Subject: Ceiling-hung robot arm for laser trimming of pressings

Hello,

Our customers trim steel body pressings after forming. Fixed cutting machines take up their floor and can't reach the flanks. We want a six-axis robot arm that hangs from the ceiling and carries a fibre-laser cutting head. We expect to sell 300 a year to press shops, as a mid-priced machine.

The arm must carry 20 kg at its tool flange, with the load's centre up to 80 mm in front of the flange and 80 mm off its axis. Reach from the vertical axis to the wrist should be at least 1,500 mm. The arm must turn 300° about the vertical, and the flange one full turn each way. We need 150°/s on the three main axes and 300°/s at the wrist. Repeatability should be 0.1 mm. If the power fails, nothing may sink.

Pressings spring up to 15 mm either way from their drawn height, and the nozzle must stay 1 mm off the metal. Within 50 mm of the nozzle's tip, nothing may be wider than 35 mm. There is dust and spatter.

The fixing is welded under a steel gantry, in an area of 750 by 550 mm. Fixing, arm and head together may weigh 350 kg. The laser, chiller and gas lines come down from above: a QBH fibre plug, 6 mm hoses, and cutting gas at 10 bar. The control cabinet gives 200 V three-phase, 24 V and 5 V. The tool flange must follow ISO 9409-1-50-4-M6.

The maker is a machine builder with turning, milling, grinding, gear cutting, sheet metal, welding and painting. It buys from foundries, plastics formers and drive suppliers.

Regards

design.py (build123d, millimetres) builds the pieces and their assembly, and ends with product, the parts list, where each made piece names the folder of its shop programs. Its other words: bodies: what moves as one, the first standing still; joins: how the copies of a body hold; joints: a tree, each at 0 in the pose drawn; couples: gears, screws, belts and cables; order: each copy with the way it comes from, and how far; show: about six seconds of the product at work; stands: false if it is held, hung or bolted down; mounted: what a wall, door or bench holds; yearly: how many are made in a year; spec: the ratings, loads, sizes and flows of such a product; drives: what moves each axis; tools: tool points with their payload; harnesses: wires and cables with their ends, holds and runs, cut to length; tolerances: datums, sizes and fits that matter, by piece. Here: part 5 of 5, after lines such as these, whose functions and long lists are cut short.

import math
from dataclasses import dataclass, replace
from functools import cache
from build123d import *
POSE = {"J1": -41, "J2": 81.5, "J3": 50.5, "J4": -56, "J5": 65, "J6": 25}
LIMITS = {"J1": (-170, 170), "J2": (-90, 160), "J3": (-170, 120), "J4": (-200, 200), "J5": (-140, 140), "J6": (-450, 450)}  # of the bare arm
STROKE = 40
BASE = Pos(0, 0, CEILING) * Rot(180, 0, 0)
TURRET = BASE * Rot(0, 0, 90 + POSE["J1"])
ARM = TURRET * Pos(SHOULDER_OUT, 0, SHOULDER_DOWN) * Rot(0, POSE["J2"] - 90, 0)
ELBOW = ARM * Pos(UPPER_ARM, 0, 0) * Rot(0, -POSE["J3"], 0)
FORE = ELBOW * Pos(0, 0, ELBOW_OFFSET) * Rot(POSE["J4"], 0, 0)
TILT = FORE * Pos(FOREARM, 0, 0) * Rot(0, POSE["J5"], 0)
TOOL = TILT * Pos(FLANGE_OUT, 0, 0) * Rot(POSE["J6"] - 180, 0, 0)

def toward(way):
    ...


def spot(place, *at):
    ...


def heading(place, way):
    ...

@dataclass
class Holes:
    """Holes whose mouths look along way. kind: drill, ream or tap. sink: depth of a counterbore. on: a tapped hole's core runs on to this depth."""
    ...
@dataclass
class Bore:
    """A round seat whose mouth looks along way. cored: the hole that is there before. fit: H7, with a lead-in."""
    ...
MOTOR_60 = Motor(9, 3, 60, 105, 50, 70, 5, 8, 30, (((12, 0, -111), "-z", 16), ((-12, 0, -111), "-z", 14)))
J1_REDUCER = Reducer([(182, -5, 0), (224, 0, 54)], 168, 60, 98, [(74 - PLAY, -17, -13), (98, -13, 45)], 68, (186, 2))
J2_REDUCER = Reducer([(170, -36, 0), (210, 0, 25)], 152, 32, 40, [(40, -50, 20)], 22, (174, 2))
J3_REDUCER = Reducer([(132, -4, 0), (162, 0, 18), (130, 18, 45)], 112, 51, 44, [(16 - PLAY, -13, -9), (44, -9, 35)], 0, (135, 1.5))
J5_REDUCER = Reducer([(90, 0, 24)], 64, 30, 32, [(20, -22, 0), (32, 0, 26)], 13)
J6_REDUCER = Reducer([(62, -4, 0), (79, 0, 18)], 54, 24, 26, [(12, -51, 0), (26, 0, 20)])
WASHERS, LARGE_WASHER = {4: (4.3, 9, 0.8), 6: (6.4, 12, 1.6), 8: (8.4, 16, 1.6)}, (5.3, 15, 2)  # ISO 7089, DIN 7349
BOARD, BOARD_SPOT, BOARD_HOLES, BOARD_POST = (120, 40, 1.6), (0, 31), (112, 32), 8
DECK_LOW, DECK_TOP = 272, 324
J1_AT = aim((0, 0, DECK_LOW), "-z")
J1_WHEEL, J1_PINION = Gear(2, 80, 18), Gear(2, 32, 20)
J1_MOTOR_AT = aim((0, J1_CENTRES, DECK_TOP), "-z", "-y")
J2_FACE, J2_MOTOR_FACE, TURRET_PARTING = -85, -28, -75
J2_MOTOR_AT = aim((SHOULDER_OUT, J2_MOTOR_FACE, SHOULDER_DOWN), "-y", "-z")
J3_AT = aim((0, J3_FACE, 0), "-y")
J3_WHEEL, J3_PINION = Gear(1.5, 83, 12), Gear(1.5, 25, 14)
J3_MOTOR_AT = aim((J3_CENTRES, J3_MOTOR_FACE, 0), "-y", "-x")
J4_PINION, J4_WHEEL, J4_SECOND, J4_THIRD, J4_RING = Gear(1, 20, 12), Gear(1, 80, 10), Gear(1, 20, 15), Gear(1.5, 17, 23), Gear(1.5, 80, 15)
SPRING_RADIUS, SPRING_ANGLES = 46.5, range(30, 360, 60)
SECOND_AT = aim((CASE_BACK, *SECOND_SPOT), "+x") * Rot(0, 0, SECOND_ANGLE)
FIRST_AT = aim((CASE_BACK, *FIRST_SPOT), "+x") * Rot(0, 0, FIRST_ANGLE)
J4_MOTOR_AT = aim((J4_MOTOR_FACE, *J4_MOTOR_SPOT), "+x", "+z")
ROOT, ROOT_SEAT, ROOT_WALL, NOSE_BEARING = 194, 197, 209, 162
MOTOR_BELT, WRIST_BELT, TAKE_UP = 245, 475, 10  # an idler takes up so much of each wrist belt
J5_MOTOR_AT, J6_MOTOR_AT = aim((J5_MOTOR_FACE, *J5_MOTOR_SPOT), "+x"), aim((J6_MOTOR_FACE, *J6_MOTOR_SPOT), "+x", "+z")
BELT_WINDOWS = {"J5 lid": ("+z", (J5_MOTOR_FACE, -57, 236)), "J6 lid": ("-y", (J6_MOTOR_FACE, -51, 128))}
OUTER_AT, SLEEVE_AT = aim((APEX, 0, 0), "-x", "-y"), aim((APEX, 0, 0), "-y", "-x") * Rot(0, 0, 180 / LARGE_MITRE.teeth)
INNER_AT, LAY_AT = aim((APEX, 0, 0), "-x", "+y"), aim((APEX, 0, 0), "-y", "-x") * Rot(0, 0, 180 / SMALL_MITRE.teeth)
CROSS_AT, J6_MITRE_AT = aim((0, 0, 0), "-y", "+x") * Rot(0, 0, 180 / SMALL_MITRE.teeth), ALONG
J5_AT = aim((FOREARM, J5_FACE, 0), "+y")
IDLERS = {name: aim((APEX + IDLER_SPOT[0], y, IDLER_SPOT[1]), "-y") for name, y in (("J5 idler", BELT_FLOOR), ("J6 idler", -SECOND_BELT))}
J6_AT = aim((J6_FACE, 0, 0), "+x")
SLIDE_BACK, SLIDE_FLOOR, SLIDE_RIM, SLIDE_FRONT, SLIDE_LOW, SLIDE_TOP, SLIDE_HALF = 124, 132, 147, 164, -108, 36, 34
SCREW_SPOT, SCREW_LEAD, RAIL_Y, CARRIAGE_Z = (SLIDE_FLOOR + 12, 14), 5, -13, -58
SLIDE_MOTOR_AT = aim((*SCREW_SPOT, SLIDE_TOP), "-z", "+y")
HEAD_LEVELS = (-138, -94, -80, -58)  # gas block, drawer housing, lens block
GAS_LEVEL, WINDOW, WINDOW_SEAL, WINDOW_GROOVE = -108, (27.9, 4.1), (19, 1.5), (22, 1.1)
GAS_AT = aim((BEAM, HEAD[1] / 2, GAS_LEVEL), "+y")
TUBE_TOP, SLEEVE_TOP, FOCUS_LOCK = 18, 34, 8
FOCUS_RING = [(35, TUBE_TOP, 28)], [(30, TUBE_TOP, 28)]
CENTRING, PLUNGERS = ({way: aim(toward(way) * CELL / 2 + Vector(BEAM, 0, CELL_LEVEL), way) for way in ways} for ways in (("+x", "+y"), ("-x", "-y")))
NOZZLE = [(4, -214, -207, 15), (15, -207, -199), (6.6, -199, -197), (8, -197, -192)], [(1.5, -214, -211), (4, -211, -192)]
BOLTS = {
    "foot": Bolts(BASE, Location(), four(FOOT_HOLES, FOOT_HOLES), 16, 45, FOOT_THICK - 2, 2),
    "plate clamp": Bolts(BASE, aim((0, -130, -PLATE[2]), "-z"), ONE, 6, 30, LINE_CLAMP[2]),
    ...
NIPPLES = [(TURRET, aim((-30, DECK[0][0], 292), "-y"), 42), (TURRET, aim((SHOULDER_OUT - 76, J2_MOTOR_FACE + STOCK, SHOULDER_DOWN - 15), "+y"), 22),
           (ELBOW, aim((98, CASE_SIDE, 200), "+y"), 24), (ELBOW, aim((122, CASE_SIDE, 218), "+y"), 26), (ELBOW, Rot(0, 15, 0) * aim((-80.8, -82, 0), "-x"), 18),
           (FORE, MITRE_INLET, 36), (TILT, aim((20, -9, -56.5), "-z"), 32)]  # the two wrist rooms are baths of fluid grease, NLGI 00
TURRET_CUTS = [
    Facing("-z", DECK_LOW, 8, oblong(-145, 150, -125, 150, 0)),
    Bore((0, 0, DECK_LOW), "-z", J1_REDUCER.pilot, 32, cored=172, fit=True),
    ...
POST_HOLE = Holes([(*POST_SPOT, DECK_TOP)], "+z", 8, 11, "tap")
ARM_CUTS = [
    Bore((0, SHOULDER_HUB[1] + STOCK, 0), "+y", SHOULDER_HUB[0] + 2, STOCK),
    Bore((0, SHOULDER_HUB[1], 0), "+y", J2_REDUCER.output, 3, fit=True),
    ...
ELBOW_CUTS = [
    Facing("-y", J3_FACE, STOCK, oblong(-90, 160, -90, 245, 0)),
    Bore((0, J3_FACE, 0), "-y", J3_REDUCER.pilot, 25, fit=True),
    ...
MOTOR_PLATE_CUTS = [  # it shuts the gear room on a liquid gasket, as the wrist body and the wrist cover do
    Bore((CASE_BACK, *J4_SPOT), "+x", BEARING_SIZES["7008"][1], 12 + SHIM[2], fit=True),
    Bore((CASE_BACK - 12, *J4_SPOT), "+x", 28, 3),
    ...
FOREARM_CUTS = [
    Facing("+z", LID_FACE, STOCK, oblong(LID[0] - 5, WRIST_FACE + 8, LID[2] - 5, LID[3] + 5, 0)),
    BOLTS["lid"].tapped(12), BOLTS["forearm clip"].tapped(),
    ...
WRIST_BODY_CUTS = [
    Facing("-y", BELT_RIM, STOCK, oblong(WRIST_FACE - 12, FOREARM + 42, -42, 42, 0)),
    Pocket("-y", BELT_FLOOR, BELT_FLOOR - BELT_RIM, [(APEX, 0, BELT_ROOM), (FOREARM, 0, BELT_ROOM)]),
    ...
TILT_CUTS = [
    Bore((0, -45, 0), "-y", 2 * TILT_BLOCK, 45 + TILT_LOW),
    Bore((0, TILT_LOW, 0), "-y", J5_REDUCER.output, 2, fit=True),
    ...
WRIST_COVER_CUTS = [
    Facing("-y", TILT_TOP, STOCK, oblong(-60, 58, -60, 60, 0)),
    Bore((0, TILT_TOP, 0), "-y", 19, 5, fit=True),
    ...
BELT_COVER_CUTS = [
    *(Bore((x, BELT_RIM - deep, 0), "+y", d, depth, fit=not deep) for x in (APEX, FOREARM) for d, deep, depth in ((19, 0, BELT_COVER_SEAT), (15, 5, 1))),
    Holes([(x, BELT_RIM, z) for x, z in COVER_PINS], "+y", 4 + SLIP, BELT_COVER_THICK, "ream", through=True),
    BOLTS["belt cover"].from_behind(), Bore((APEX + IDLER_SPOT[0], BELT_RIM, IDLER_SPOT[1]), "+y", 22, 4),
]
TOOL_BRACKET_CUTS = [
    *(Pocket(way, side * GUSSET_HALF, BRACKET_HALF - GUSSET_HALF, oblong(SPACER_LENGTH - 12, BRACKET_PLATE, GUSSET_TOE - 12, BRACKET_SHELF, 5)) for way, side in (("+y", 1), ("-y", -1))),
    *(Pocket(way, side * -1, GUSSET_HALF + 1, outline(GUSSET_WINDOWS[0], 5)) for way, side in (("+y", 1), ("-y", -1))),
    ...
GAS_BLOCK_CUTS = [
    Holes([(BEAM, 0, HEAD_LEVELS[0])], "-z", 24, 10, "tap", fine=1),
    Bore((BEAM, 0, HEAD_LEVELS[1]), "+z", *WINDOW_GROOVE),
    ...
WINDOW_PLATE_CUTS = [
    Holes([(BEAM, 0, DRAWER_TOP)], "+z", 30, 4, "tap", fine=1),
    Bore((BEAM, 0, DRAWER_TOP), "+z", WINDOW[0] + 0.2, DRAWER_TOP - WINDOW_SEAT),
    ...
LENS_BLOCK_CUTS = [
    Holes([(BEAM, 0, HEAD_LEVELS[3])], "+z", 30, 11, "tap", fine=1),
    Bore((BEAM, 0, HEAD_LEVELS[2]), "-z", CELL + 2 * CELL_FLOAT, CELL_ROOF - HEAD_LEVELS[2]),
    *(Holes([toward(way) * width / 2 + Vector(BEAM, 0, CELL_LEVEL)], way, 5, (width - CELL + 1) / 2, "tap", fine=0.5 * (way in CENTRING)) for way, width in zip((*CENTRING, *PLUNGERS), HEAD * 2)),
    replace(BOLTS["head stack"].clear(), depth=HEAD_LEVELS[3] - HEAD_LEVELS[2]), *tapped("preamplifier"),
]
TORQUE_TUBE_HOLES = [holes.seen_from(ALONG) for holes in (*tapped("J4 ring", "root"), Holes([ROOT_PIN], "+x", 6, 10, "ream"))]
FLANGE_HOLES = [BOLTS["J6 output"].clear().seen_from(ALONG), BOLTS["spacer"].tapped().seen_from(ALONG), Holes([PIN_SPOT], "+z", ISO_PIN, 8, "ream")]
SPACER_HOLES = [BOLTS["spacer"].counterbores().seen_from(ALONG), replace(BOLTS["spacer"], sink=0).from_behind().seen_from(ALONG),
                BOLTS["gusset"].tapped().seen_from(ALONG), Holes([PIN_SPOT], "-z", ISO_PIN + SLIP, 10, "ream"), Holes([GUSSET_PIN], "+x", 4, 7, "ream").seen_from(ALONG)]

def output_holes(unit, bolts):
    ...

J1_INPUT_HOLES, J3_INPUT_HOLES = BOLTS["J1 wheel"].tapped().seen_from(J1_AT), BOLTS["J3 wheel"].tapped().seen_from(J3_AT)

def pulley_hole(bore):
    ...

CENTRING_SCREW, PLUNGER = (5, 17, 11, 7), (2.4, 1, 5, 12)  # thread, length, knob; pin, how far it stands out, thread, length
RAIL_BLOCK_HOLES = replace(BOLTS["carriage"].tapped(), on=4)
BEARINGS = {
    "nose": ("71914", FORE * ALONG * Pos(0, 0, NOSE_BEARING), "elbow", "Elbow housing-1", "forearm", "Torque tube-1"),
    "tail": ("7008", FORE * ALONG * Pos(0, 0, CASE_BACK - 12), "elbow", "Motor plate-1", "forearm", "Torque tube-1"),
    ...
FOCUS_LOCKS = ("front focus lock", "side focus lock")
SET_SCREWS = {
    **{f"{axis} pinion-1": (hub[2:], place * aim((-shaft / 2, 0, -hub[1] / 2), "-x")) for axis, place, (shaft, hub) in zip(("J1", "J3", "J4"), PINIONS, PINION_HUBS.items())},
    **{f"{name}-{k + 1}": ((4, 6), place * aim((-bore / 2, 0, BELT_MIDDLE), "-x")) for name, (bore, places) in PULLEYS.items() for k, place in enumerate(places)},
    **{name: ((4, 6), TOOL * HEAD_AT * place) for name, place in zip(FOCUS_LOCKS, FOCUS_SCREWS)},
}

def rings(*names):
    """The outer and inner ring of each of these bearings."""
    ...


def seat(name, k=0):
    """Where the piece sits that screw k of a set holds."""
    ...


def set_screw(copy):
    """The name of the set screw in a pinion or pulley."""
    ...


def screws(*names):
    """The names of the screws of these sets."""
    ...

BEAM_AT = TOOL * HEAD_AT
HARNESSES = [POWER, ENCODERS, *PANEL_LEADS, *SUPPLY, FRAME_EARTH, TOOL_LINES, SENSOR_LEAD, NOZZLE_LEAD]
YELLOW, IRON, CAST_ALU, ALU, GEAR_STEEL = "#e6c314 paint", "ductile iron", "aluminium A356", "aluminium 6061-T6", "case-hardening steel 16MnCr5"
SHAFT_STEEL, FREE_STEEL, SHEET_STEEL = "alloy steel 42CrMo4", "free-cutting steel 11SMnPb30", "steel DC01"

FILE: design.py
MADE = {
    "Ceiling plate": ("mild steel S235", "#3a2f28 paint"), "Base": (IRON, "#63676a paint"), "Connector panel": (SHEET_STEEL, "zinc steel"),
    "Encoder board": ("FR4", "green plastic"), "Cable tube": ("steel C45", "blackened steel"), "Cable bracket": (SHEET_STEEL, "zinc steel"),
    "Turret": (IRON, YELLOW), "Cover post": (FREE_STEEL, "zinc steel"), "Shoulder cover": ("ABS", "#eed61e plastic"), "Upper arm": (IRON, YELLOW),
    "Rounded elbow cover": ("ABS", "#eed61e plastic"), "Square elbow cover": (SHEET_STEEL, YELLOW), "Forearm lid": (SHEET_STEEL, YELLOW),
    **{name: (CAST_ALU, YELLOW) for name in ("Elbow housing", "Forearm", "Wrist body", "Tilting housing", "Wrist cover")},
    **{name: (ALU, YELLOW) for name in ("Motor plate", "Belt cover", "Bearing cap")},
    **{name: (GEAR_STEEL, "steel") for name in ("J1 centre gear", "J1 pinion", "J3 centre gear", "J3 pinion", "J4 pinion", "J4 wheel", "First countershaft", "Second countershaft", "J4 output gear", "J4 scissor gear")},
    **{name: (SHAFT_STEEL, "steel") for name in ("Torque tube", "Outer shaft", "Lay sleeve", "Lay shaft", "Cross shaft")},
    **{name: (ALU, "aluminium") for name in ("Bearing plate", "Tool spacer", "Tool bracket", "Head carrier", "Window holder", "Collimator tube", "Lens spacer", "Lens ring",
                                            "Drawer housing", "Focus ring", "Cover pillar")},
    **{name: (ALU, "#1d1f22 paint") for name in ("Belt case", "Slide body", "Slide end", "Gas block", "Lens block")},
    "Inner shaft": ("hardened shaft steel", "steel"), "Tool flange": ("steel C45", "blackened steel"),
    "Focus sleeve": ("stainless steel 303", "stainless steel"), "Sensor cone": ("stainless steel 303", "stainless steel"), "Nozzle": ("copper", "copper"),
    "Lens cell": ("stainless steel 303", "stainless steel"), "Window ring": ("stainless steel 303", "stainless steel"),
    **{name: (FREE_STEEL, "steel") for name in ("Idler stud", "Idler sleeve", "Gear spacer")},
    "Stop block": (SHAFT_STEEL, "blackened steel"), "Stop pad": ("rubber NBR", "black rubber"), "Load ring": ("steel C45", "zinc steel"),
    "Scissor spring": ("spring steel", "steel"), "Belt lid": (SHEET_STEEL, "#1d1f22 paint"), "Tube liner": ("acetal (POM)", "white plastic"),
}


def thread(male, d, pitch, start, end):
    return {"male": male, "d": d, "pitch": pitch, "from": [0, 0, start], "to": [0, 0, end]}


TURNED_THREADS = {
    "Cover post": [thread(True, 8, 1.25, -8, -2.5)],
    "Collimator tube": [thread(True, 30, 1, -66, -60), thread(False, 24, 0.5, -66, -58)],
    "Lens cell": [thread(False, 24, 0.5, HEAD_LEVELS[2], -74)],
    "Lens ring": [thread(True, 24, 0.5, -4.5, -1)],
    "Window ring": [thread(True, 30, 1, 3, 0)],
    "Focus sleeve": [thread(True, 30, 0.5, SLEEVE_TOP, TUBE_TOP + 1), thread(False, 24, 1, SLEEVE_TOP, 24)],
    "Focus ring": [thread(False, 30, 0.5, TUBE_TOP, 28)],
    "Sensor cone": [thread(True, 24, 1, -130, -136), thread(False, 16, 1, -192, -184)],
    "Nozzle": [thread(True, 8, 1, -192, -197)],
}
KNURLS = {"Nozzle": NOZZLE[0][1], "Focus ring": FOCUS_RING[0][0]}  # diameter, from, to; drawn plain
PLANNED_THREADS = {**TURNED_THREADS, "Turret": POST_HOLE.threads(), "Gas block": GAS_BLOCK_CUTS[0].threads(), "Window holder": WINDOW_PLATE_CUTS[0].threads(),
                   "Lens block": [row for holes in (LENS_BLOCK_CUTS[0], *LENS_BLOCK_CUTS[2:4]) for row in holes.threads()]}


def bought(name, grams, finish="steel", material="steel", **more):
    return {"bought": name, "grams": grams, "finish": finish, "material": material, **more}


def motor_unit(piece, name, grams):
    return {piece: bought(name, grams * 0.75, "black paint"), piece + " rotor": bought(name, grams * 0.25)}


def reducer_unit(axis, unit, name, parts, grams, input_holes=None):
    return {f"{axis} reducer case": bought(name, grams[0], "#1e2024 paint"),
            f"{axis} {parts[0]}": bought(name, grams[1], "blackened steel", threads=output_holes(unit, axis + " output").threads()),
            f"{axis} {parts[1]}": bought(name, grams[2], threads=input_holes.threads() if input_holes else [])}


CYCLOIDAL, STRAIN_WAVE = ("reducer carrier", "reducer input"), ("reducer output", "wave generator")
BOUGHT = {
    **motor_unit("Main motor", "AC servo motor 130 mm, 200 V 2.5 kW, 12 N m, 4000 rpm, with 24 V brake 16 N m, absolute encoder and shaft seal", 11000),
    **motor_unit("Elbow motor", "AC servo motor 90 mm, 200 V 1 kW, 4 N m, 4000 rpm, with 24 V brake 5 N m, absolute encoder and shaft seal", 4400),
    **motor_unit("Wrist motor", "AC servo motor 60 mm, 200 V 400 W, 1.27 N m, 5000 rpm, with 24 V brake 1.3 N m, absolute encoder and shaft seal", 1500),
    **motor_unit("Slide motor", "AC servo motor 40 mm, 200 V 50 W, 0.16 N m, 3000 rpm, with 24 V brake 0.3 N m and absolute encoder", 480),
    **reducer_unit("J1", J1_REDUCER, "hollow single-stage cycloidal reducer, size 220, 55:1, 1100 N m, with roller main bearings", CYCLOIDAL, (6500, 6300, 1700), J1_INPUT_HOLES),
    **reducer_unit("J2", J2_REDUCER, "compact two-stage cycloidal reducer, size 100N, 121:1, 1000 N m, with angular contact main bearings", CYCLOIDAL, (4200, 7900, 480)),

    **reducer_unit("J3", J3_REDUCER, "two-stage cycloidal reducer, size 42, 36.57:1, 412 N m, with angular contact main bearings", CYCLOIDAL, (2200, 3300, 500), J3_INPUT_HOLES),
    **reducer_unit("J5", J5_REDUCER, "hollow strain wave reducer, size 20, ratio 80, with crossed roller bearing", STRAIN_WAVE, (520, 560, 160)),
    **reducer_unit("J6", J6_REDUCER, "strain wave reducer, size 17, ratio 50, with crossed roller bearing", STRAIN_WAVE, (360, 320, 120)),
    **{f"Bearing {size} {ring} ring": {"bought": f"BEARING {size}"} for size in ("6804", "6000", "6800", "696") for ring in ("outer", "inner")},  # all with two contact seals
    **{f"Bearing 71914 {ring} ring": bought("angular contact ball bearing 71914, 70x100x16", grams) for ring, grams in (("outer", 210), ("inner", 130))},
    **{f"Bearing 7008 {ring} ring": bought("sealed angular contact ball bearing 7008 C, 40x68x15", grams) for ring, grams in (("outer", 120), ("inner", 70))},
    **{f"Bearing 63000 {ring} ring": bought("sealed ball bearing 63000, 10x26x12", grams) for ring, grams in (("outer", 17), ("inner", 8))},
    **{b.piece: {"bought": f"{'ISO4762' if b.head == 'Cap' else 'ISO7380'} M{b.d}x{b.length}", "finish": "blackened steel"} for b in BOLTS.values() if b.head != "Knurled"},
    "Knurled screw M3x10": bought("knurled thumb screw DIN 653 M3x10", 3, "stainless steel", "stainless steel", threads=[thread(True, 3, 0.5, 0, -10)]),
    **{f"{axis} O-ring": {"bought": f"ORING {bore}x{cord}", "material": "rubber NBR"} for axis, (bore, cord) in (("J1", J1_REDUCER.ring), ("J2", J2_REDUCER.ring), ("J3", J3_REDUCER.ring), ("Window", WINDOW_SEAL))},
    **{f"O-ring {size}": {"bought": f"ORING {size}", "material": "rubber NBR"} for size in ("106x2", "76x2", "46x2")},
    **{"Set screw M{}x{}".format(*size): {"bought": "ISO4026 M{}x{}".format(*size), "finish": "blackened steel"} for size, _ in SET_SCREWS.values()},
    "Lock nut": {"bought": "ISO7040 M6"}, **{f"Washer M{d}": {"bought": f"ISO7089 M{d}"} for d in WASHERS}, "Washer M5": bought("thick washer DIN 7349, 5.3x15x2", 2.4),
    "Shim ring": bought("shim ring DIN 988 55x68, 0.3 to 0.7", 4),
    "Wave washer": bought("wave spring washer for a bearing of 32, 40 N", 1, material="spring steel"),
    "Dowel 6x16": {"bought": "ISO2338 6x16"}, "Dowel 4x12": {"bought": "ISO2338 4x12"},
    "Waist seal": bought("lip seal DIN 3760 65x85x10", 30, "black rubber", "rubber NBR"),
    "Nose seal": bought("lip seal DIN 3760 70x90x8", 26, "black rubber", "rubber NBR"),
    "Wheel key": bought("parallel key DIN 6885 A 5x5x10", 2),
    "Needle bearing": bought("sealed drawn cup needle bearing HK1214-2RS", 8),
    "Shaft seal": bought("lip seal G 12x16x3", 1, "black rubber", "rubber NBR"),
    "Thrust washer": bought("thrust washer 12x20x1", 1, "bronze", "sintered bronze"),
    "J5 pulley": bought("flanged timing pulley HTD 5M, 24 teeth, D bore 20", 28, "aluminium", "aluminium", threads=pulley_hole(20).threads()),
    "J6 pulley": bought("flanged timing pulley HTD 5M, 24 teeth, D bore 12", 35, "aluminium", "aluminium", threads=pulley_hole(12).threads()),
    "Motor pulley": bought("timing pulley HTD 5M, 24 teeth, keyed bore 9", 33, "aluminium", "aluminium", threads=pulley_hole(MOTOR_60.shaft).threads()),
    "Motor belt": bought(f"toothed belt HTD {MOTOR_BELT}-5M-9", 8, "black rubber", "rubber CR"),
    "Wrist belt": bought(f"toothed belt HTD {WRIST_BELT}-5M-9", 12, "black rubber", "rubber CR"),
    "J5 bevel gear": bought("hardened mitre gear with ground, crowned teeth, module 1.5, 36 teeth, D bore 20", 100),
    "J6 bevel gear": bought("hardened mitre gear with ground, crowned teeth, module 1.25, 24 teeth, D bore 12", 30),
    "Buffer": bought("rubber stop buffer 42x30 on a steel core of 26", 110, "black rubber", "rubber NBR"),  # core and rubber as one solid
    "Grease nipple": bought("grease nipple DIN 71412 M6", 3, threads=[thread(True, 6, 1, 0, -5)]),
    "Earth stud": bought("earth stud M5 with nut and serrated lock washer", 8, "brass", "brass", threads=[thread(True, 5, 0.8, 0, -8)]),
    "Drain plug": bought("screw plug M12 with bonded seal", 20, "zinc steel", threads=[thread(True, 12, 1.75, 0, -8)]),
    "Trunk clamp": bought("split twin cable clamp 22/17", 40, "black plastic", "PA6"),
    "Arm clamp": bought("split twin cable clamp 17/14", 32, "black plastic", "PA6"),
    "Line clamp": bought("split twin hose clamp 13/13", 16, "black plastic", "PA6"),
    "Loop clamp": bought("split twin conduit clamp 19/19", 26, "black plastic", "PA6"),
    "Plate bush": bought("flanged cable bushing for a hole of 80", 35, "black plastic", "PA6"),
    "Conduit strap": bought("nylon P-clip, 27 mm", 4, "#a8783c plastic", "PA6"),
    "Conduit clip": bought("P-clip DIN 3016, 27 mm", 28, "zinc steel"),
    "Panel socket": bought("heavy-duty bulkhead socket, size 16B, 40 poles and earth, 16 A 500 V", 220, "grey paint", "aluminium"),
    "Signal socket": bought("screened M23 flange socket, 17 poles", 45, "chrome", "zinc"),
    "Battery box": bought("panel battery box with four AA cells, 6 V 2.5 Ah", 125, "black plastic", "ABS"),
    "Board post": bought("hexagon spacer M3x8, male and female", 1.5, "brass", "brass", threads=[thread(True, 3, 0.5, -BOARD_POST, -BOARD_POST - 3), thread(False, 3, 0.5, 0, -6)]),
    "Rail": bought("profile rail MGN12 with block", 62), "Rail block": bought("profile rail MGN12 with block", 34, threads=RAIL_BLOCK_HOLES.threads()),
    "Ball screw": bought("ball screw 8x5 with nut", 48), "Ball nut": bought("ball screw 8x5 with nut", 32, threads=[thread(True, 14, 1, 0, -8)]),
    "Coupling": bought("clamp coupling 16x21, bores 6", 10, "aluminium", "aluminium"),  # without its slits and clamp screws
    "Gas fitting": bought("push-in fitting M8 for 6 mm tube", 10, "brass", "brass", threads=[thread(True, 8, 1.25, 0, -6)]),
    "Protective window": bought("fused silica window 27.9x4.1", 5.5, "clear", "glass"),
    "Collimating lens": bought("fused silica lens 22, f 50", 3, "clear", "glass"),
    "Focusing lens": bought("fused silica lens 22, f 140", 3, "clear", "glass"),
    "Fibre plug": bought("water-cooled QBH fibre plug", 290, "stainless steel", "stainless steel"),
    "Fibre receiver": bought("QBH receiver M24x1 with bayonet lock and interlock contacts", 110, "stainless steel", "stainless steel", threads=[thread(True, 24, 1, SLEEVE_TOP, 27)]),
    "Centring screw": bought("fine adjusting screw M5x0.5x17 with knurled knob", 7, "blackened steel", threads=[thread(True, 5, 0.5, 0, -CENTRING_SCREW[1])]),
    "Spring plunger": bought("spring plunger M5x12 with pin, stroke 2, 8 to 14 N", 1.2, "stainless steel", "stainless steel", threads=[thread(True, 5, 0.8, 13, 1)]),
    "Insulator": bought("ceramic nozzle holder M16x1, with a lead from its steel insert M8x1", 14, "white plastic", "ceramic", threads=[thread(True, 16, 1, -192, -186), thread(False, 8, 1, -199, -190)]),
    "Sensor socket": bought("sealed SMA socket with a knurled press-in body", 3, "brass", "brass"),
    "Preamplifier": bought("capacitive height sensor preamplifier, 24 V", 60, "aluminium", "aluminium"),
}


def copies(text):
    """Copies from a list of names; a name without a number means copy 1."""
    return [name if name.rpartition("-")[2].isdigit() else name + "-1" for name in text.split(", ")]


def numbered(piece, count):
    return [f"{piece}-{k + 1}" for k in range(count)]


BODIES = {name: copies(text) for name, text in {
    "base": "Ceiling plate, Base, Plate bush, Line clamp-1",
    "turret": "Turret, J1 reducer case, J1 O-ring, Waist seal, Main motor-1, Main motor-2, Stop block, Stop pad-1, Stop pad-2, Cover post, Shoulder cover, J2 reducer case, J2 O-ring, O-ring 106x2-1, O-ring 106x2-2, Trunk clamp-2, Arm clamp-1, Line clamp-2, Loop clamp-1, Grease nipple-1, Grease nipple-2",
    "upper arm": "Upper arm, J2 reducer carrier, J3 reducer carrier, Buffer-1, Arm clamp-2, Arm clamp-3, Earth stud-2",
    "elbow": "Elbow housing, J3 reducer case, J3 O-ring, Elbow motor, Rounded elbow cover, Square elbow cover, Drain plug, Motor plate, Dowel 6x16-1, Dowel 6x16-2, Belt case, Wrist motor-1, Wrist motor-2, Wrist motor-3, "
             "Nose seal, O-ring 76x2-3, O-ring 46x2, Shim ring, Wave washer, Buffer-2, Arm clamp-4, Arm clamp-5, Loop clamp-2, Line clamp-3, Conduit clip-1, Grease nipple-3, Grease nipple-4, Grease nipple-5, "
             "Cover pillar, Belt lid-1, Belt lid-2",
    "forearm": "Forearm, Torque tube, J4 output gear, Forearm lid, Bearing plate, Wrist body, Bearing cap, Belt cover, Dowel 4x12-1, Dowel 4x12-2, J5 reducer case, Conduit strap, Wrist belt-1, Wrist belt-2, "
               "Idler stud, Idler sleeve, Washer M5-1, Washer M5-2, J4 scissor gear, Load ring, Dowel 6x16-4, Dowel 6x16-5, Grease nipple-6",
    "tilt": "Tilting housing, J5 reducer output, Wrist cover, J6 reducer case, Dowel 4x12-3, Dowel 4x12-4, Grease nipple-7",
    "flange": "Tool flange, J6 reducer output, Dowel 6x16-3, Tool spacer, Dowel 4x12-5, Tool bracket, Conduit clip-2, Slide body, Slide end, Rail, Slide motor",
    "head": "Head carrier, Rail block, Ball nut, Gas block, Gas fitting, Window O-ring-1, Window O-ring-2, Drawer housing, Protective window, Window holder, Window ring, Lens block, Lens cell, Focusing lens, "
            "Centring screw-1, Centring screw-2, Spring plunger-1, Spring plunger-2, Collimator tube, Collimating lens, Lens spacer, Lens ring-1, Lens ring-2, Focus sleeve, Focus ring, "
            "Fibre receiver, Fibre plug, Sensor cone, Sensor socket, Insulator, Nozzle, Preamplifier",
    "J1 input": "J1 reducer input, J1 centre gear", "J1 rotor": "Main motor rotor-1, J1 pinion",
    "J2 rotor": "Main motor rotor-2, J2 reducer input",
    "J3 input": "J3 reducer input, J3 centre gear", "J3 rotor": "Elbow motor rotor, J3 pinion",
    "second countershaft": "Second countershaft, J4 wheel-2, Wheel key-2", "first countershaft": "First countershaft, J4 wheel-1, Wheel key-1", "J4 rotor": "Wrist motor rotor-1, J4 pinion",
    "J5 input": "J5 wave generator, J5 pulley-3, Shaft seal-2", "lay sleeve": "Lay sleeve, J5 pulley-2, J5 bevel gear-2, Shaft seal-1",
    "outer shaft": "Outer shaft, J5 pulley-1, J5 bevel gear-1, Needle bearing-1, Needle bearing-2, Needle bearing-3", "J5 rotor": "Wrist motor rotor-2, Motor pulley-1",
    "J6 input": "J6 wave generator, J6 bevel gear-4", "cross shaft": "Cross shaft, J6 bevel gear-3, J6 pulley-3", "lay shaft": "Lay shaft, Gear spacer, J6 bevel gear-2, J6 pulley-2",
    # The thrust washers float between the two shafts, and the belts stand with the link that carries them
    "inner shaft": "Inner shaft, J6 bevel gear-1, J6 pulley-1, Thrust washer-1, Thrust washer-2", "J6 rotor": "Wrist motor rotor-3, Motor pulley-2",
    "slide screw": "Ball screw, Coupling, Slide motor rotor",
}.items()}
MOTOR_WASHERS = {"J3": numbered("Washer M6", 4), "J5": numbered("Washer M4", 4), "J6": numbered("Washer M4", 8)[4:]}
SPRINGS, WRIST_WASHERS = numbered("Scissor spring", len(SPRING_ANGLES)), numbered("Washer M8", 4)
BODIES["elbow"] += ["Motor belt-1", "Motor belt-2", *(washer for washers in MOTOR_WASHERS.values() for washer in washers)]
BODIES["forearm"] += SPRINGS + WRIST_WASHERS
BODIES["head"] += [set_screw(name) for name in FOCUS_LOCKS]
for _members in BODIES.values():
    _members += [set_screw(copy) for copy in _members if copy in SET_SCREWS]
LINKS = [(BASE, "base"), (TURRET, "turret"), (ARM, "upper arm"), (ELBOW, "elbow"), (FORE, "forearm"), (TILT, "tilt"), (TOOL, "flange")]
MOVING_SCREWS = {"J1 wheel": "J1 input", "J3 wheel": "J3 input", "carriage": "head", "head": "head", "head stack": "head", "drawer": "head", "preamplifier": "head"}
for _name, _bolts in BOLTS.items():
    BODIES[MOVING_SCREWS.get(_name) or next(body for link, body in LINKS if link is _bolts.link)] += screws(_name)
for _name, _row in BEARINGS.items():
    for _ring, _body in zip(rings(_name), _row[2::2]):
        BODIES.setdefault(_body, []).append(_ring)

# Dowels, lip seals and bearing rings are drawn at their nominal sizes; their tolerance classes give the interference
PRESSED = ["J4 wheel-1, First countershaft", "J4 wheel-2, Second countershaft", "Needle bearing-1, Outer shaft", "Needle bearing-2, Outer shaft",
           "Waist seal, Turret", "Nose seal, Elbow housing", "Sensor socket, Sensor cone", "Dowel 6x16-1, Elbow housing", "Dowel 6x16-2, Elbow housing",
           "Dowel 6x16-3, Tool flange", "Dowel 4x12-1, Wrist body", "Dowel 4x12-2, Wrist body", "Needle bearing-3, Outer shaft", "Tube liner, Cable tube",
           "Dowel 6x16-4, Torque tube", "Dowel 6x16-5, Forearm", "Dowel 4x12-3, Tilting housing", "Dowel 4x12-4, Tilting housing", "Dowel 4x12-5, Tool spacer",
           "Shaft seal-1, Lay sleeve", "Shaft seal-2, J5 wave generator"]
# Slip fits with retaining compound, the two stop pads and the plate's bush. The gears' flats carry the torque.
BONDED = ["J5 bevel gear-1, Outer shaft", "J5 bevel gear-2, Lay sleeve", "J6 bevel gear-1, Inner shaft", "J6 bevel gear-2, Lay shaft", "J6 bevel gear-3, Cross shaft",
          "J6 bevel gear-4, J6 wave generator", "Bearing cap, Wrist body", "Bearing 696 outer ring-1, Slide body",
          "Bearing 63000 inner ring-1, Idler stud-1", "Bearing 63000 inner ring-2, Idler sleeve", "Stop pad-1, Stop block", "Stop pad-2, Stop block", "Plate bush, Ceiling plate",
          # The bearings of the countershafts and of the belt cover lie in blind seats, so their journals slip in and no press force goes through the balls.
          *(f"{rings(f'{shaft.lower()} {end}')[1]}, {shaft} countershaft" for shaft in ("First", "Second") for end in ("front", "rear")),
          *(f"{rings(f'{shaft.lower()} far')[1]}, {shaft} shaft" for shaft in ("Lay", "Cross"))]


def hinge(name, on, place, way="+z", moves=None):
    joint = {"name": name, "type": "hinge", "on": on, "moves": moves or name, "at": place.position, "axis": heading(place, way)}
    return {**joint, "range": [limit - POSE[name] for limit in LIMITS[name]]} if name in LIMITS else joint


def couple(follows, drive, between, **how):
    return {"follows": follows, "drive": drive, "between": copies(between), **how}


def put(what, link=Location(), way="+z", travel=150):
    return {"put": ([what] if what[0] == "@" else copies(what)) if isinstance(what, str) else what, "from": heading(link, way), "travel": travel}


def fasten(*names, beyond=30):
    return [put(screws(name), seat(name), "+z", BOLTS[name].length + BOLTS[name].sink + beyond) for name in names]


def group(name, steps, link, way, travel=200):
    return [{"group": name, "steps": steps}, put("@" + name, link, way, travel)]


def tighten(wheel):
    return put(set_screw(wheel), SET_SCREWS[wheel][1], travel=25)


def pulley(name, way):
    """It goes on with its set screw, which an angled key reaches once the shaft is turned toward the open side."""
    return group(name.lower(), [put(name), tighten(name)], FORE, way, 150)


def motor_group(axis, motor, wheel, place):
    piece, _, number = motor.rpartition("-")
    steps = [put([motor, f"{piece} rotor-{number}"]), put(wheel, place, "+z", 50)] + ([tighten(wheel)] if wheel in SET_SCREWS else [])
    washers = [put(MOTOR_WASHERS[axis], place, "-z", 200)] if axis in MOTOR_WASHERS else []
    return [*group(axis + " motor", steps, place, "-z"), *washers, *fasten(axis + " motor", beyond=200)]


def idler(number, carrier):
    name = list(IDLERS)[number - 1]
    return [*group(name, [put(carrier), put(rings(name), FORE, "-y")], FORE, "-y"), put(f"Washer M5-{number}", seat(name)), *fasten(name, beyond=100)]


def reducer_parts(axis, parts):
    return [f"{axis} {part}-1" for part in ("reducer case", *parts)]


def belt(name):
    return {"put": [name], "in_place": "wound"}  # an endless belt, looped over its pulleys while slack


WAIST_STEPS = [
    put("Turret"), put("Waist seal", TURRET, "-z"),
    *group("J1 reducer", [put(reducer_parts("J1", CYCLOIDAL)), put("J1 O-ring", TURRET), put("J1 centre gear", TURRET), *fasten("J1 wheel")], TURRET, "-z"),
    *fasten("J1 case"), *group("waist stop", [put("Stop block"), put("Stop pad-1", TURRET, "-y"), put("Stop pad-2", TURRET, "+y")], TURRET, "-z"), *fasten("J1 stop"),
    *group("base", [put("Base"), put("Earth stud-3", BASE, "-y", 40), put("O-ring 76x2-1", BASE)], BASE, "-z"), *fasten("J1 output"),
    put("O-ring 76x2-2", BASE, "-z", 220), put("Cable tube", BASE, "-z", 350), *fasten("tube"), put("Tube liner", BASE, "-z", 350), put("Earth stud", BASE, "-z", 40),
    *group("cable bracket", [put("Cable bracket"), put("Trunk clamp-1", BASE, "+y"), *fasten("base clamp"), put("Lock nut", BASE, "-y")], BASE, "-z", 220), *fasten("bracket"),
    *group("panel", [put("Connector panel"), put("Panel socket, Signal socket, Battery box", BASE, "-y"), *fasten("power socket", "signal socket", "battery"),
                     put([f"Board post-{k}" for k in (1, 2, 3, 4)], BASE, "+y"), put("Encoder board", BASE, "+y"), *fasten("board")], BASE, "-y"),
    *fasten("panel"),
]
ELBOW_STEPS = [
    put("Elbow housing"), put(rings("nose", "first front", "second front"), ELBOW, "-x", 280), put("Dowel 6x16-1, Dowel 6x16-2", ELBOW, "-x"),
    *group("torque tube", [put("Torque tube"), put("Dowel 6x16-4", FORE, "+x"), put("J4 scissor gear", FORE, "-x"), put(SPRINGS, FORE, "-x"),
                           put("J4 output gear", FORE, "-x"), *fasten("J4 ring")], ELBOW, "-x", 300), put("Nose seal", ELBOW, "+x"),
    *group("second countershaft", [put("Second countershaft"), put("Wheel key-2", ELBOW * SECOND_AT, "+x"), put("J4 wheel-2", ELBOW, "-x")], ELBOW, "-x", 240),
    *group("first countershaft", [put("First countershaft"), put("Wheel key-1", ELBOW * FIRST_AT, "+x"), put("J4 wheel-1", ELBOW, "-x")], ELBOW, "-x", 240),
    *group("motor plate", [put("Motor plate"), put("Shim ring", ELBOW, "+x"), put(rings("tail", "first rear", "second rear"), ELBOW, "+x")], ELBOW, "-x"), *fasten("motor plate"),
    put("O-ring 46x2", ELBOW, "-x"), *motor_group("J4", "Wrist motor-1", "J4 pinion-1", ELBOW * J4_MOTOR_AT),
    *group("J3 reducer", [put(reducer_parts("J3", CYCLOIDAL)), put("J3 O-ring", ELBOW, "+y"), put("J3 centre gear", ELBOW, "+y"), *fasten("J3 wheel")], ELBOW, "-y"), *fasten("J3 case"),
    put("O-ring 76x2-3", ELBOW, "+y"), *motor_group("J3", "Elbow motor-1", "J3 pinion-1", ELBOW * J3_MOTOR_AT),
    put("Buffer-2", ELBOW, "-y"), *fasten("J3 buffer", "J3 outlet"), put("Drain plug", ELBOW, "+y"), put("Cover pillar", ELBOW, "+y"), *fasten("pillar"),
]
SHAFT_STEPS = [
    put("Outer shaft"), put("Needle bearing-1", FORE, "+x"), put("Needle bearing-3", FORE, "-x", 200), put("Needle bearing-2", FORE, "-x"),
    *group("bearing plate", [put("Bearing plate"), put(rings("outer front"), FORE, "+x")], FORE, "+x"), put("J5 bevel gear-1", FORE, "+x"),
    *group("inner shaft", [put("Inner shaft"), put("Thrust washer-1", FORE, "+x"), put("J6 bevel gear-1", FORE, "+x")], FORE, "+x", 600),
]
WRIST_STEPS = [
    put("Wrist body"), put("J5 bevel gear-2", FORE, "-x"),
    *group("lay sleeve", [put("Lay sleeve"), put(rings("sleeve inner"), FORE, "-y"), put(rings("sleeve outer"), FORE, "-y")], FORE, "-y"), *fasten("sleeve keepers"),
    put("J6 bevel gear-2", FORE, "-x"), put("Lay shaft", FORE, "-y"), put("Shaft seal-1", FORE, "-y"), put("Gear spacer", FORE, "+y"), put(rings("lay near"), FORE, "+y"), put("Bearing cap", FORE, "+y"),
    put(reducer_parts("J5", STRAIN_WAVE), FORE, "+y"), *fasten("J5 case"),
    *group("tilting housing", [put("Tilting housing"), put("Dowel 4x12-3, Dowel 4x12-4", TILT, "+y")], TILT, "+y"), *fasten("J5 output"),
    *group("cross shaft", [put("Cross shaft"), put("J6 bevel gear-3", TILT, "+y")], TILT, "+y"), put("Shaft seal-2", FORE, "-y"),
    put("J6 bevel gear-4", TILT, "+y"), put(reducer_parts("J6", STRAIN_WAVE), TILT, "+x"), *fasten("J6 case"),
    *group("wrist cover", [put("Wrist cover"), put(rings("cross near"), TILT, "-y")], TILT, "+y"), *fasten("wrist cover", "blanking screw", "wrist outlet"),
    *pulley("J5 pulley-2", "-y"), *pulley("J5 pulley-3", "-y"), belt("Wrist belt-1"), *idler(1, "Idler stud"),
    *pulley("J6 pulley-2", "-y"), *pulley("J6 pulley-3", "-y"), belt("Wrist belt-2"), *idler(2, "Idler sleeve"),
    put("Dowel 4x12-1, Dowel 4x12-2", FORE, "-y"),
    *group("belt cover", [put("Belt cover"), put(rings("lay far", "cross far"), FORE, "+y")], FORE, "-y"), *fasten("belt cover"),
]
SLIDE_STEPS = [
    put("Slide body", TOOL, "+x"), *fasten("slide", "oil holes"), put("Rail", TOOL, "+x"), *fasten("rail"), put("Rail block", TOOL, "-z"), put(rings("screw top"), TOOL),
    *group("carrier", [put("Head carrier"), put("Ball screw, Ball nut", TOOL)], TOOL, "-z"), *fasten("carriage"),
    *group("slide end", [put("Slide end"), put(rings("screw foot"), TOOL)], TOOL, "-z"), *fasten("slide end"),
    *motor_group("slide", "Slide motor-1", "Coupling", TOOL * SLIDE_MOTOR_AT),
]
HEAD_STEPS = [
    put("Gas block"), put("Window O-ring-1", TOOL), put("Drawer housing", TOOL),
    *group("lens cell", [put("Lens cell"), put("Focusing lens", TOOL, "-z"), put("Lens ring-2", TOOL, "-z")], TOOL, "+z"), put("Lens block", TOOL), *fasten("head stack"),
    *(put(f"{piece}-{k + 1}", TOOL, way, 40) for piece, ways in (("Spring plunger", PLUNGERS), ("Centring screw", CENTRING)) for k, way in enumerate(ways)),
    *group("drawer", [put("Window holder"), *(put(name, TOOL) for name in ("Window O-ring-2", "Protective window", "Window ring"))], TOOL, "+x"), *fasten("drawer"),
    *group("optics", [put("Collimator tube"), *(put(name, TOOL, "-z") for name in ("Collimating lens", "Lens spacer", "Lens ring-1"))], TOOL, "+z"),
    *group("focus", [put("Focus sleeve"), put("Focus ring", TOOL), put("Fibre receiver", TOOL)], TOOL, "+z"), *(tighten(name) for name in FOCUS_LOCKS),
    *group("sensor", [put("Sensor cone"), put("Sensor socket", TOOL, "-x"), put("Insulator", TOOL, "-z")], TOOL, "-z"), put("Nozzle", TOOL, "-z"),
    put("Gas fitting", TOOL, "+y"), put("Preamplifier", TOOL, "-y"), *fasten("preamplifier"),
]
CLAMPS = {"deck clamp": "Arm clamp-1, Loop clamp-1", "arm clamps": "Arm clamp-2, Arm clamp-3", "elbow clamp": "Arm clamp-4, Loop clamp-2", "top clamp": "Arm clamp-5",
          "side clamp": "Line clamp-3", "elbow clip": "Conduit clip-1", "forearm clip": "Conduit strap", "tool clip": "Conduit clip-2"}
ORDER = [
    *WAIST_STEPS,
    put("Trunk clamp-2", TURRET, "+y", 300), put("Line clamp-2", TURRET, "+y", 300), *fasten("waist clamp"),
    *fasten("J1 outlet", "J2 outlet"), put("O-ring 106x2-1", TURRET, travel=300), *motor_group("J1", "Main motor-1", "J1 pinion-1", TURRET * J1_MOTOR_AT),
    *group("J2 reducer", [put(reducer_parts("J2", CYCLOIDAL)), put("J2 O-ring", TURRET, "+y")], TURRET, "-y"), *fasten("J2 case"),
    put("O-ring 106x2-2", TURRET, "+y", 300), put("Main motor-2, Main motor rotor-2", TURRET, "+y", 300), *fasten("J2 motor"),
    *group("upper arm", [put("Upper arm"), put("Buffer-1", ARM, "+y"), *fasten("J2 buffer")], ARM, "-y"), *fasten("J2 output"),
    *group("elbow", ELBOW_STEPS, ELBOW, "+y"), *fasten("J3 output"),
    *group("forearm", [put("Forearm"), put("Dowel 6x16-5", FORE, "+x")], FORE, "+x"), put("Load ring", FORE, "+x", 420), *fasten("root"), put("Forearm lid", FORE), *fasten("lid"),
    *group("shafts", SHAFT_STEPS, FORE, "+x", 600),
    put("Wave washer", FORE, "-x"), put(rings("outer rear"), FORE, "-x"), *pulley("J5 pulley-1", "-x"), belt("Motor belt-1"), put("Thrust washer-2", FORE, "-x"), *pulley("J6 pulley-1", "-x"), belt("Motor belt-2"),
    put("Belt case", ELBOW, "-x"), *fasten("belt case high", "belt case low"),
    *motor_group("J5", "Wrist motor-2", "Motor pulley-1", ELBOW * J5_MOTOR_AT), *motor_group("J6", "Wrist motor-3", "Motor pulley-2", ELBOW * J6_MOTOR_AT),
    *(step for k, name in enumerate(BELT_WINDOWS) for step in (put(f"Belt lid-{k + 1}", seat(name), travel=30), *fasten(name))),
    *group("wrist", WRIST_STEPS, FORE, "+x"), put(WRIST_WASHERS, FORE, "+x", 40),
    *({"put": [screw], "path": [heading(FORE, "+x") * 84, heading(FORE, (0, 0, z)) * 150]} for screw, (_, z) in zip(screws("wrist"), BOLTS["wrist"].pattern)), *fasten("tilt outlet"),
    *group("tool flange", [put("Tool flange"), put("Dowel 6x16-3", TOOL, "+x")], TOOL, "+x"), *fasten("J6 output"),
    *group("tool spacer", [put("Tool spacer"), put("Dowel 4x12-5", TOOL, "+x")], TOOL, "+x"), *fasten("spacer"),
    put("Tool bracket", TOOL, "+x"), *fasten("gusset"), *SLIDE_STEPS,
    *group("cutting head", HEAD_STEPS, TOOL, "+x"), *fasten("head"), {**put("Fibre plug", TOOL), "turn": {"at": BEAM_AT.position, "axis": heading(TOOL, "+z"), "angle": 90}},
    put("Earth stud-2", ARM, "-y", 40),
    *(put([f"Grease nipple-{k + 1}"], link * place, travel=30) for k, (link, place, _) in enumerate(NIPPLES)),
    *(step for name, clamps in CLAMPS.items() for step in (*(put([clamp], seat(name), travel=30) for clamp in copies(clamps)), *fasten(name))),
    put("Ceiling plate", BASE, "-z"),
    *({"put": [screw], "path": [heading(BASE, "+z") * 60, heading(BASE, (*at, 0)) * 300]} for screw, at in zip(screws("foot"), BOLTS["foot"].pattern)),
    put("Plate bush, Line clamp-1", BASE, "-z"), *fasten("plate clamp"),
    put("Cover post", TURRET, travel=300), put("Shoulder cover", TURRET, "+y", 250), *fasten("shoulder cover 1", "shoulder cover 2", "shoulder cover 4", "cover post"),
    put("Rounded elbow cover", ELBOW, "+y", 200), *fasten("round cover 0", "round cover 1", "round cover 6", "round cover top"),
    put("Square elbow cover", ELBOW, "+y", 200), *fasten("square cover", "square front"),
]

# One cut round a pressed panel, with the head leaning to its flanks: J1 to J6, height, seconds.
TRIM_CUT = [(0, 0, 0, 0, 0, 0, 20, 0.4), (8.5, 3, 15.5, 3.5, 7.5, -11, 6, 0.8), (21.5, -3, 21.5, 4, 29, -20, -2, 0.9), (10.5, -10.5, 34.5, 13.5, 44, -49, 4, 0.9),
            (-4.5, 1, 29.5, 8.5, 17.5, -37.5, 8, 0.9), (-13, 5.5, 8.5, -14, -5, -8, 8, 0.9), (-3.5, 2, -3, -9.5, -8.5, 8.5, 4, 0.8), (0, 0, 0, 0, 0, 0, 0, 0.5)]

# Pieces whose seats and pin holes locate gears and bearings. The finest gears' backlash bears 0.07 of error in their centres; the forearm's pins only clock it.
LOCATED = {"Turret": TURRET_CUTS, "Upper arm": ARM_CUTS, "Elbow housing": ELBOW_CUTS, "Motor plate": MOTOR_PLATE_CUTS, "Torque tube": TORQUE_TUBE_HOLES, "Forearm": FOREARM_CUTS,
           "Wrist body": WRIST_BODY_CUTS, "Belt cover": BELT_COVER_CUTS, "Tilting housing": TILT_CUTS, "Wrist cover": WRIST_COVER_CUTS,
           "Tool flange": FLANGE_HOLES, "Tool spacer": SPACER_HOLES, "Tool bracket": TOOL_BRACKET_CUTS}


def close_fits(feature):
    if isinstance(feature, Holes):
        return feature.spots * (feature.kind == "ream")
    return [feature.at] if isinstance(feature, Bore) and feature.fit else []


product = {
    "name": "Ceiling-mounted six-axis robot arm with a laser cutting head",
    "yearly": 300,
    "pieces": {**{name: {"folder": name.lower().replace(" ", "_"), "material": material, "finish": finish, "threads": PLANNED_THREADS.get(name, [])} for name, (material, finish) in MADE.items()}, **BOUGHT},
    "bodies": BODIES,
    "joins": [*([*copies(pair), "press"] for pair in PRESSED), *([*copies(pair), "glue"] for pair in BONDED),
              # A bearing is tight on the seat that it goes on first, and a push fit on the other
              *([ring, holder, "press"] for name, row in BEARINGS.items() for ring, holder in zip(rings(name), row[3::2]) if holder),
              ["Coupling-1", "Ball screw-1", "clamp"], ["Coupling-1", "Slide motor rotor-1", "clamp"]],

    "joints": [
        hinge("J1", "base", TURRET * Pos(0, 0, DECK_LOW), "+z", "turret"),
        hinge("J2", "turret", ARM * Pos(0, J2_FACE, 0), "+y", "upper arm"),
        hinge("J3", "upper arm", ELBOW * J3_AT, "+z", "elbow"),
        hinge("J4", "elbow", FORE * Pos(NOSE_BEARING, 0, 0), "+x", "forearm"),
        hinge("J5", "forearm", TILT, "+y", "tilt"),
        hinge("J6", "tilt", TOOL, "+x", "flange"),
        {"name": "height", "type": "slide", "on": "flange", "moves": "head", "at": spot(TOOL, SLIDE_FLOOR, RAIL_Y, CARRIAGE_Z), "axis": heading(TOOL, "+z"), "range": [-STROKE / 2, STROKE / 2]},
        hinge("J1 input", "turret", TURRET * J1_AT), hinge("J1 rotor", "turret", TURRET * J1_MOTOR_AT), hinge("J2 rotor", "turret", TURRET * J2_MOTOR_AT),
        hinge("J3 input", "elbow", ELBOW * J3_AT), hinge("J3 rotor", "elbow", ELBOW * J3_MOTOR_AT),
        hinge("second countershaft", "elbow", ELBOW * SECOND_AT), hinge("first countershaft", "elbow", ELBOW * FIRST_AT), hinge("J4 rotor", "elbow", ELBOW * J4_MOTOR_AT),
        hinge("J5 input", "forearm", FORE * J5_AT, "-z"), hinge("lay sleeve", "forearm", FORE * SLEEVE_AT), hinge("outer shaft", "forearm", FORE * OUTER_AT), hinge("J5 rotor", "elbow", ELBOW * J5_MOTOR_AT, "-z"),
        hinge("J6 input", "tilt", TILT * J6_AT), hinge("cross shaft", "tilt", TILT * CROSS_AT), hinge("lay shaft", "forearm", FORE * LAY_AT),
        hinge("inner shaft", "forearm", FORE * INNER_AT), hinge("J6 rotor", "elbow", ELBOW * J6_MOTOR_AT, "-z"),
        *(hinge(name, "forearm", FORE * place, way) for (name, place), way in zip(IDLERS.items(), ("+z", "-z"))),
        hinge("slide screw", "flange", TOOL * Pos(*SCREW_SPOT)),
    ],
    # Each train follows its own axis alone. J4 also rolls the J5 and J6 trains on, and J5 that of J6, which the controller makes up for
    "couples": [
        couple("J1 input", "J1", "J1 reducer input, J1 reducer carrier", ratio=-55, unit=True),
        couple("J1 rotor", "J1 input", "J1 pinion, J1 centre gear", ratio=-J1_WHEEL.teeth / J1_PINION.teeth),
        couple("J2 rotor", "J2", "J2 reducer input, J2 reducer carrier", ratio=-121, unit=True),
        couple("J3 input", "J3", "J3 reducer input, J3 reducer carrier", ratio=36.57, unit=True),
        couple("J3 rotor", "J3 input", "J3 pinion, J3 centre gear", ratio=-J3_WHEEL.teeth / J3_PINION.teeth),
        couple("second countershaft", "J4", "Second countershaft, J4 output gear", ratio=-J4_RING.teeth / J4_THIRD.teeth),
        couple("first countershaft", "second countershaft", "First countershaft, J4 wheel-2", ratio=-J4_WHEEL.teeth / J4_SECOND.teeth),
        couple("J4 rotor", "first countershaft", "J4 pinion, J4 wheel-1", ratio=-J4_WHEEL.teeth / J4_PINION.teeth),
        couple("J5 input", "J5", "J5 wave generator, J5 reducer output", ratio=80, unit=True),
        couple("lay sleeve", "J5 input", "J5 pulley-2, J5 pulley-3", belt="Wrist belt-1"),
        couple("outer shaft", "lay sleeve", "J5 bevel gear-1, J5 bevel gear-2", ratio=-1),
        couple("J5 rotor", "outer shaft", "Motor pulley-1, J5 pulley-1", belt="Motor belt-1"),
        couple("J6 input", "J6", "J6 wave generator, J6 reducer output", ratio=-50, unit=True),
        couple("cross shaft", "J6 input", "J6 bevel gear-3, J6 bevel gear-4", ratio=-1),
        couple("lay shaft", "cross shaft", "J6 pulley-2, J6 pulley-3", belt="Wrist belt-2"),
        couple("inner shaft", "lay shaft", "J6 bevel gear-1, J6 bevel gear-2", ratio=1),
        couple("J6 rotor", "inner shaft", "Motor pulley-2, J6 pulley-1", belt="Motor belt-2"),
        # The idlers run on the belts' backs and so turn the other way; the belts are open, not crossed
        couple("J5 idler", "lay sleeve", "Bearing 63000 outer ring-1, J5 pulley-2", belt="Wrist belt-1", crossed=True),
        couple("J6 idler", "lay shaft", "Bearing 63000 outer ring-2, J6 pulley-2", belt="Wrist belt-2", crossed=True),
        couple("slide screw", "height", "Ball screw, Ball nut", ratio=-360 / SCREW_LEAD, unit=True),
    ],
    "drives": [
        {"joint": "J1", "by": ["Main motor-1", "Main motor rotor-1"], "rated": 980, "peak": 1400, "speed": 165, "brake": True},
        {"joint": "J2", "by": ["Main motor-2", "Main motor rotor-2"], "rated": 1000, "peak": 2200, "speed": 165, "brake": True},
        {"joint": "J3", "by": ["Elbow motor-1", "Elbow motor rotor-1"], "rated": 400, "peak": 750, "speed": 175, "brake": True},
        {"joint": "J4", "by": ["Wrist motor-1", "Wrist motor rotor-1"], "rated": 60, "peak": 120, "speed": 350, "brake": True},
        {"joint": "J5", "by": ["Wrist motor-2", "Wrist motor rotor-2"], "rated": 44, "peak": 74, "speed": 340, "brake": True, "with": "J4"},
        {"joint": "J6", "by": ["Wrist motor-3", "Wrist motor rotor-3"], "rated": 21, "peak": 34, "speed": 520, "brake": True, "with": "J5"},  # and with J4
        {"joint": "height", "by": ["Slide motor-1", "Slide motor rotor-1"], "rated": 170, "peak": 400, "speed": 200, "brake": True},
    ],
    "tools": [{"on": "Tool flange-1", "at": TOOL.position, "payload_kg": 20}],
    "harnesses": HARNESSES,
    "order": ORDER,
    "show": [{"move": dict(zip((*LIMITS, "height"), row)), "seconds": seconds, "steady": True} for *row, seconds in TRIM_CUT],
    "stands": False,
    "mounted": ["Ceiling plate-1"],  # welded to the gantry on site
    # 220 kg for the arm, with 80 kg for the ceiling plate and an estimated 4 kg for the tool.
    "spec": {"grams": 304000, "flows": [{"of": "air", "bar": 10, "in": spot(TOOL * GAS_AT, 0, 0, 12), "out": spot(BEAM_AT, 0, 0, NOZZLE[0][0][1] + 1), "bore": 1.4}]},
    "tolerances": {name: {"features": [{"at": Vector(at) - toward(f.way) * 2, "d": f.d, "size": "H7", "position": 0.03 if f.d < 50 and name != "Forearm" else 0.06} for f in cuts for at in close_fits(f)]} for name, cuts in LOCATED.items()},
}
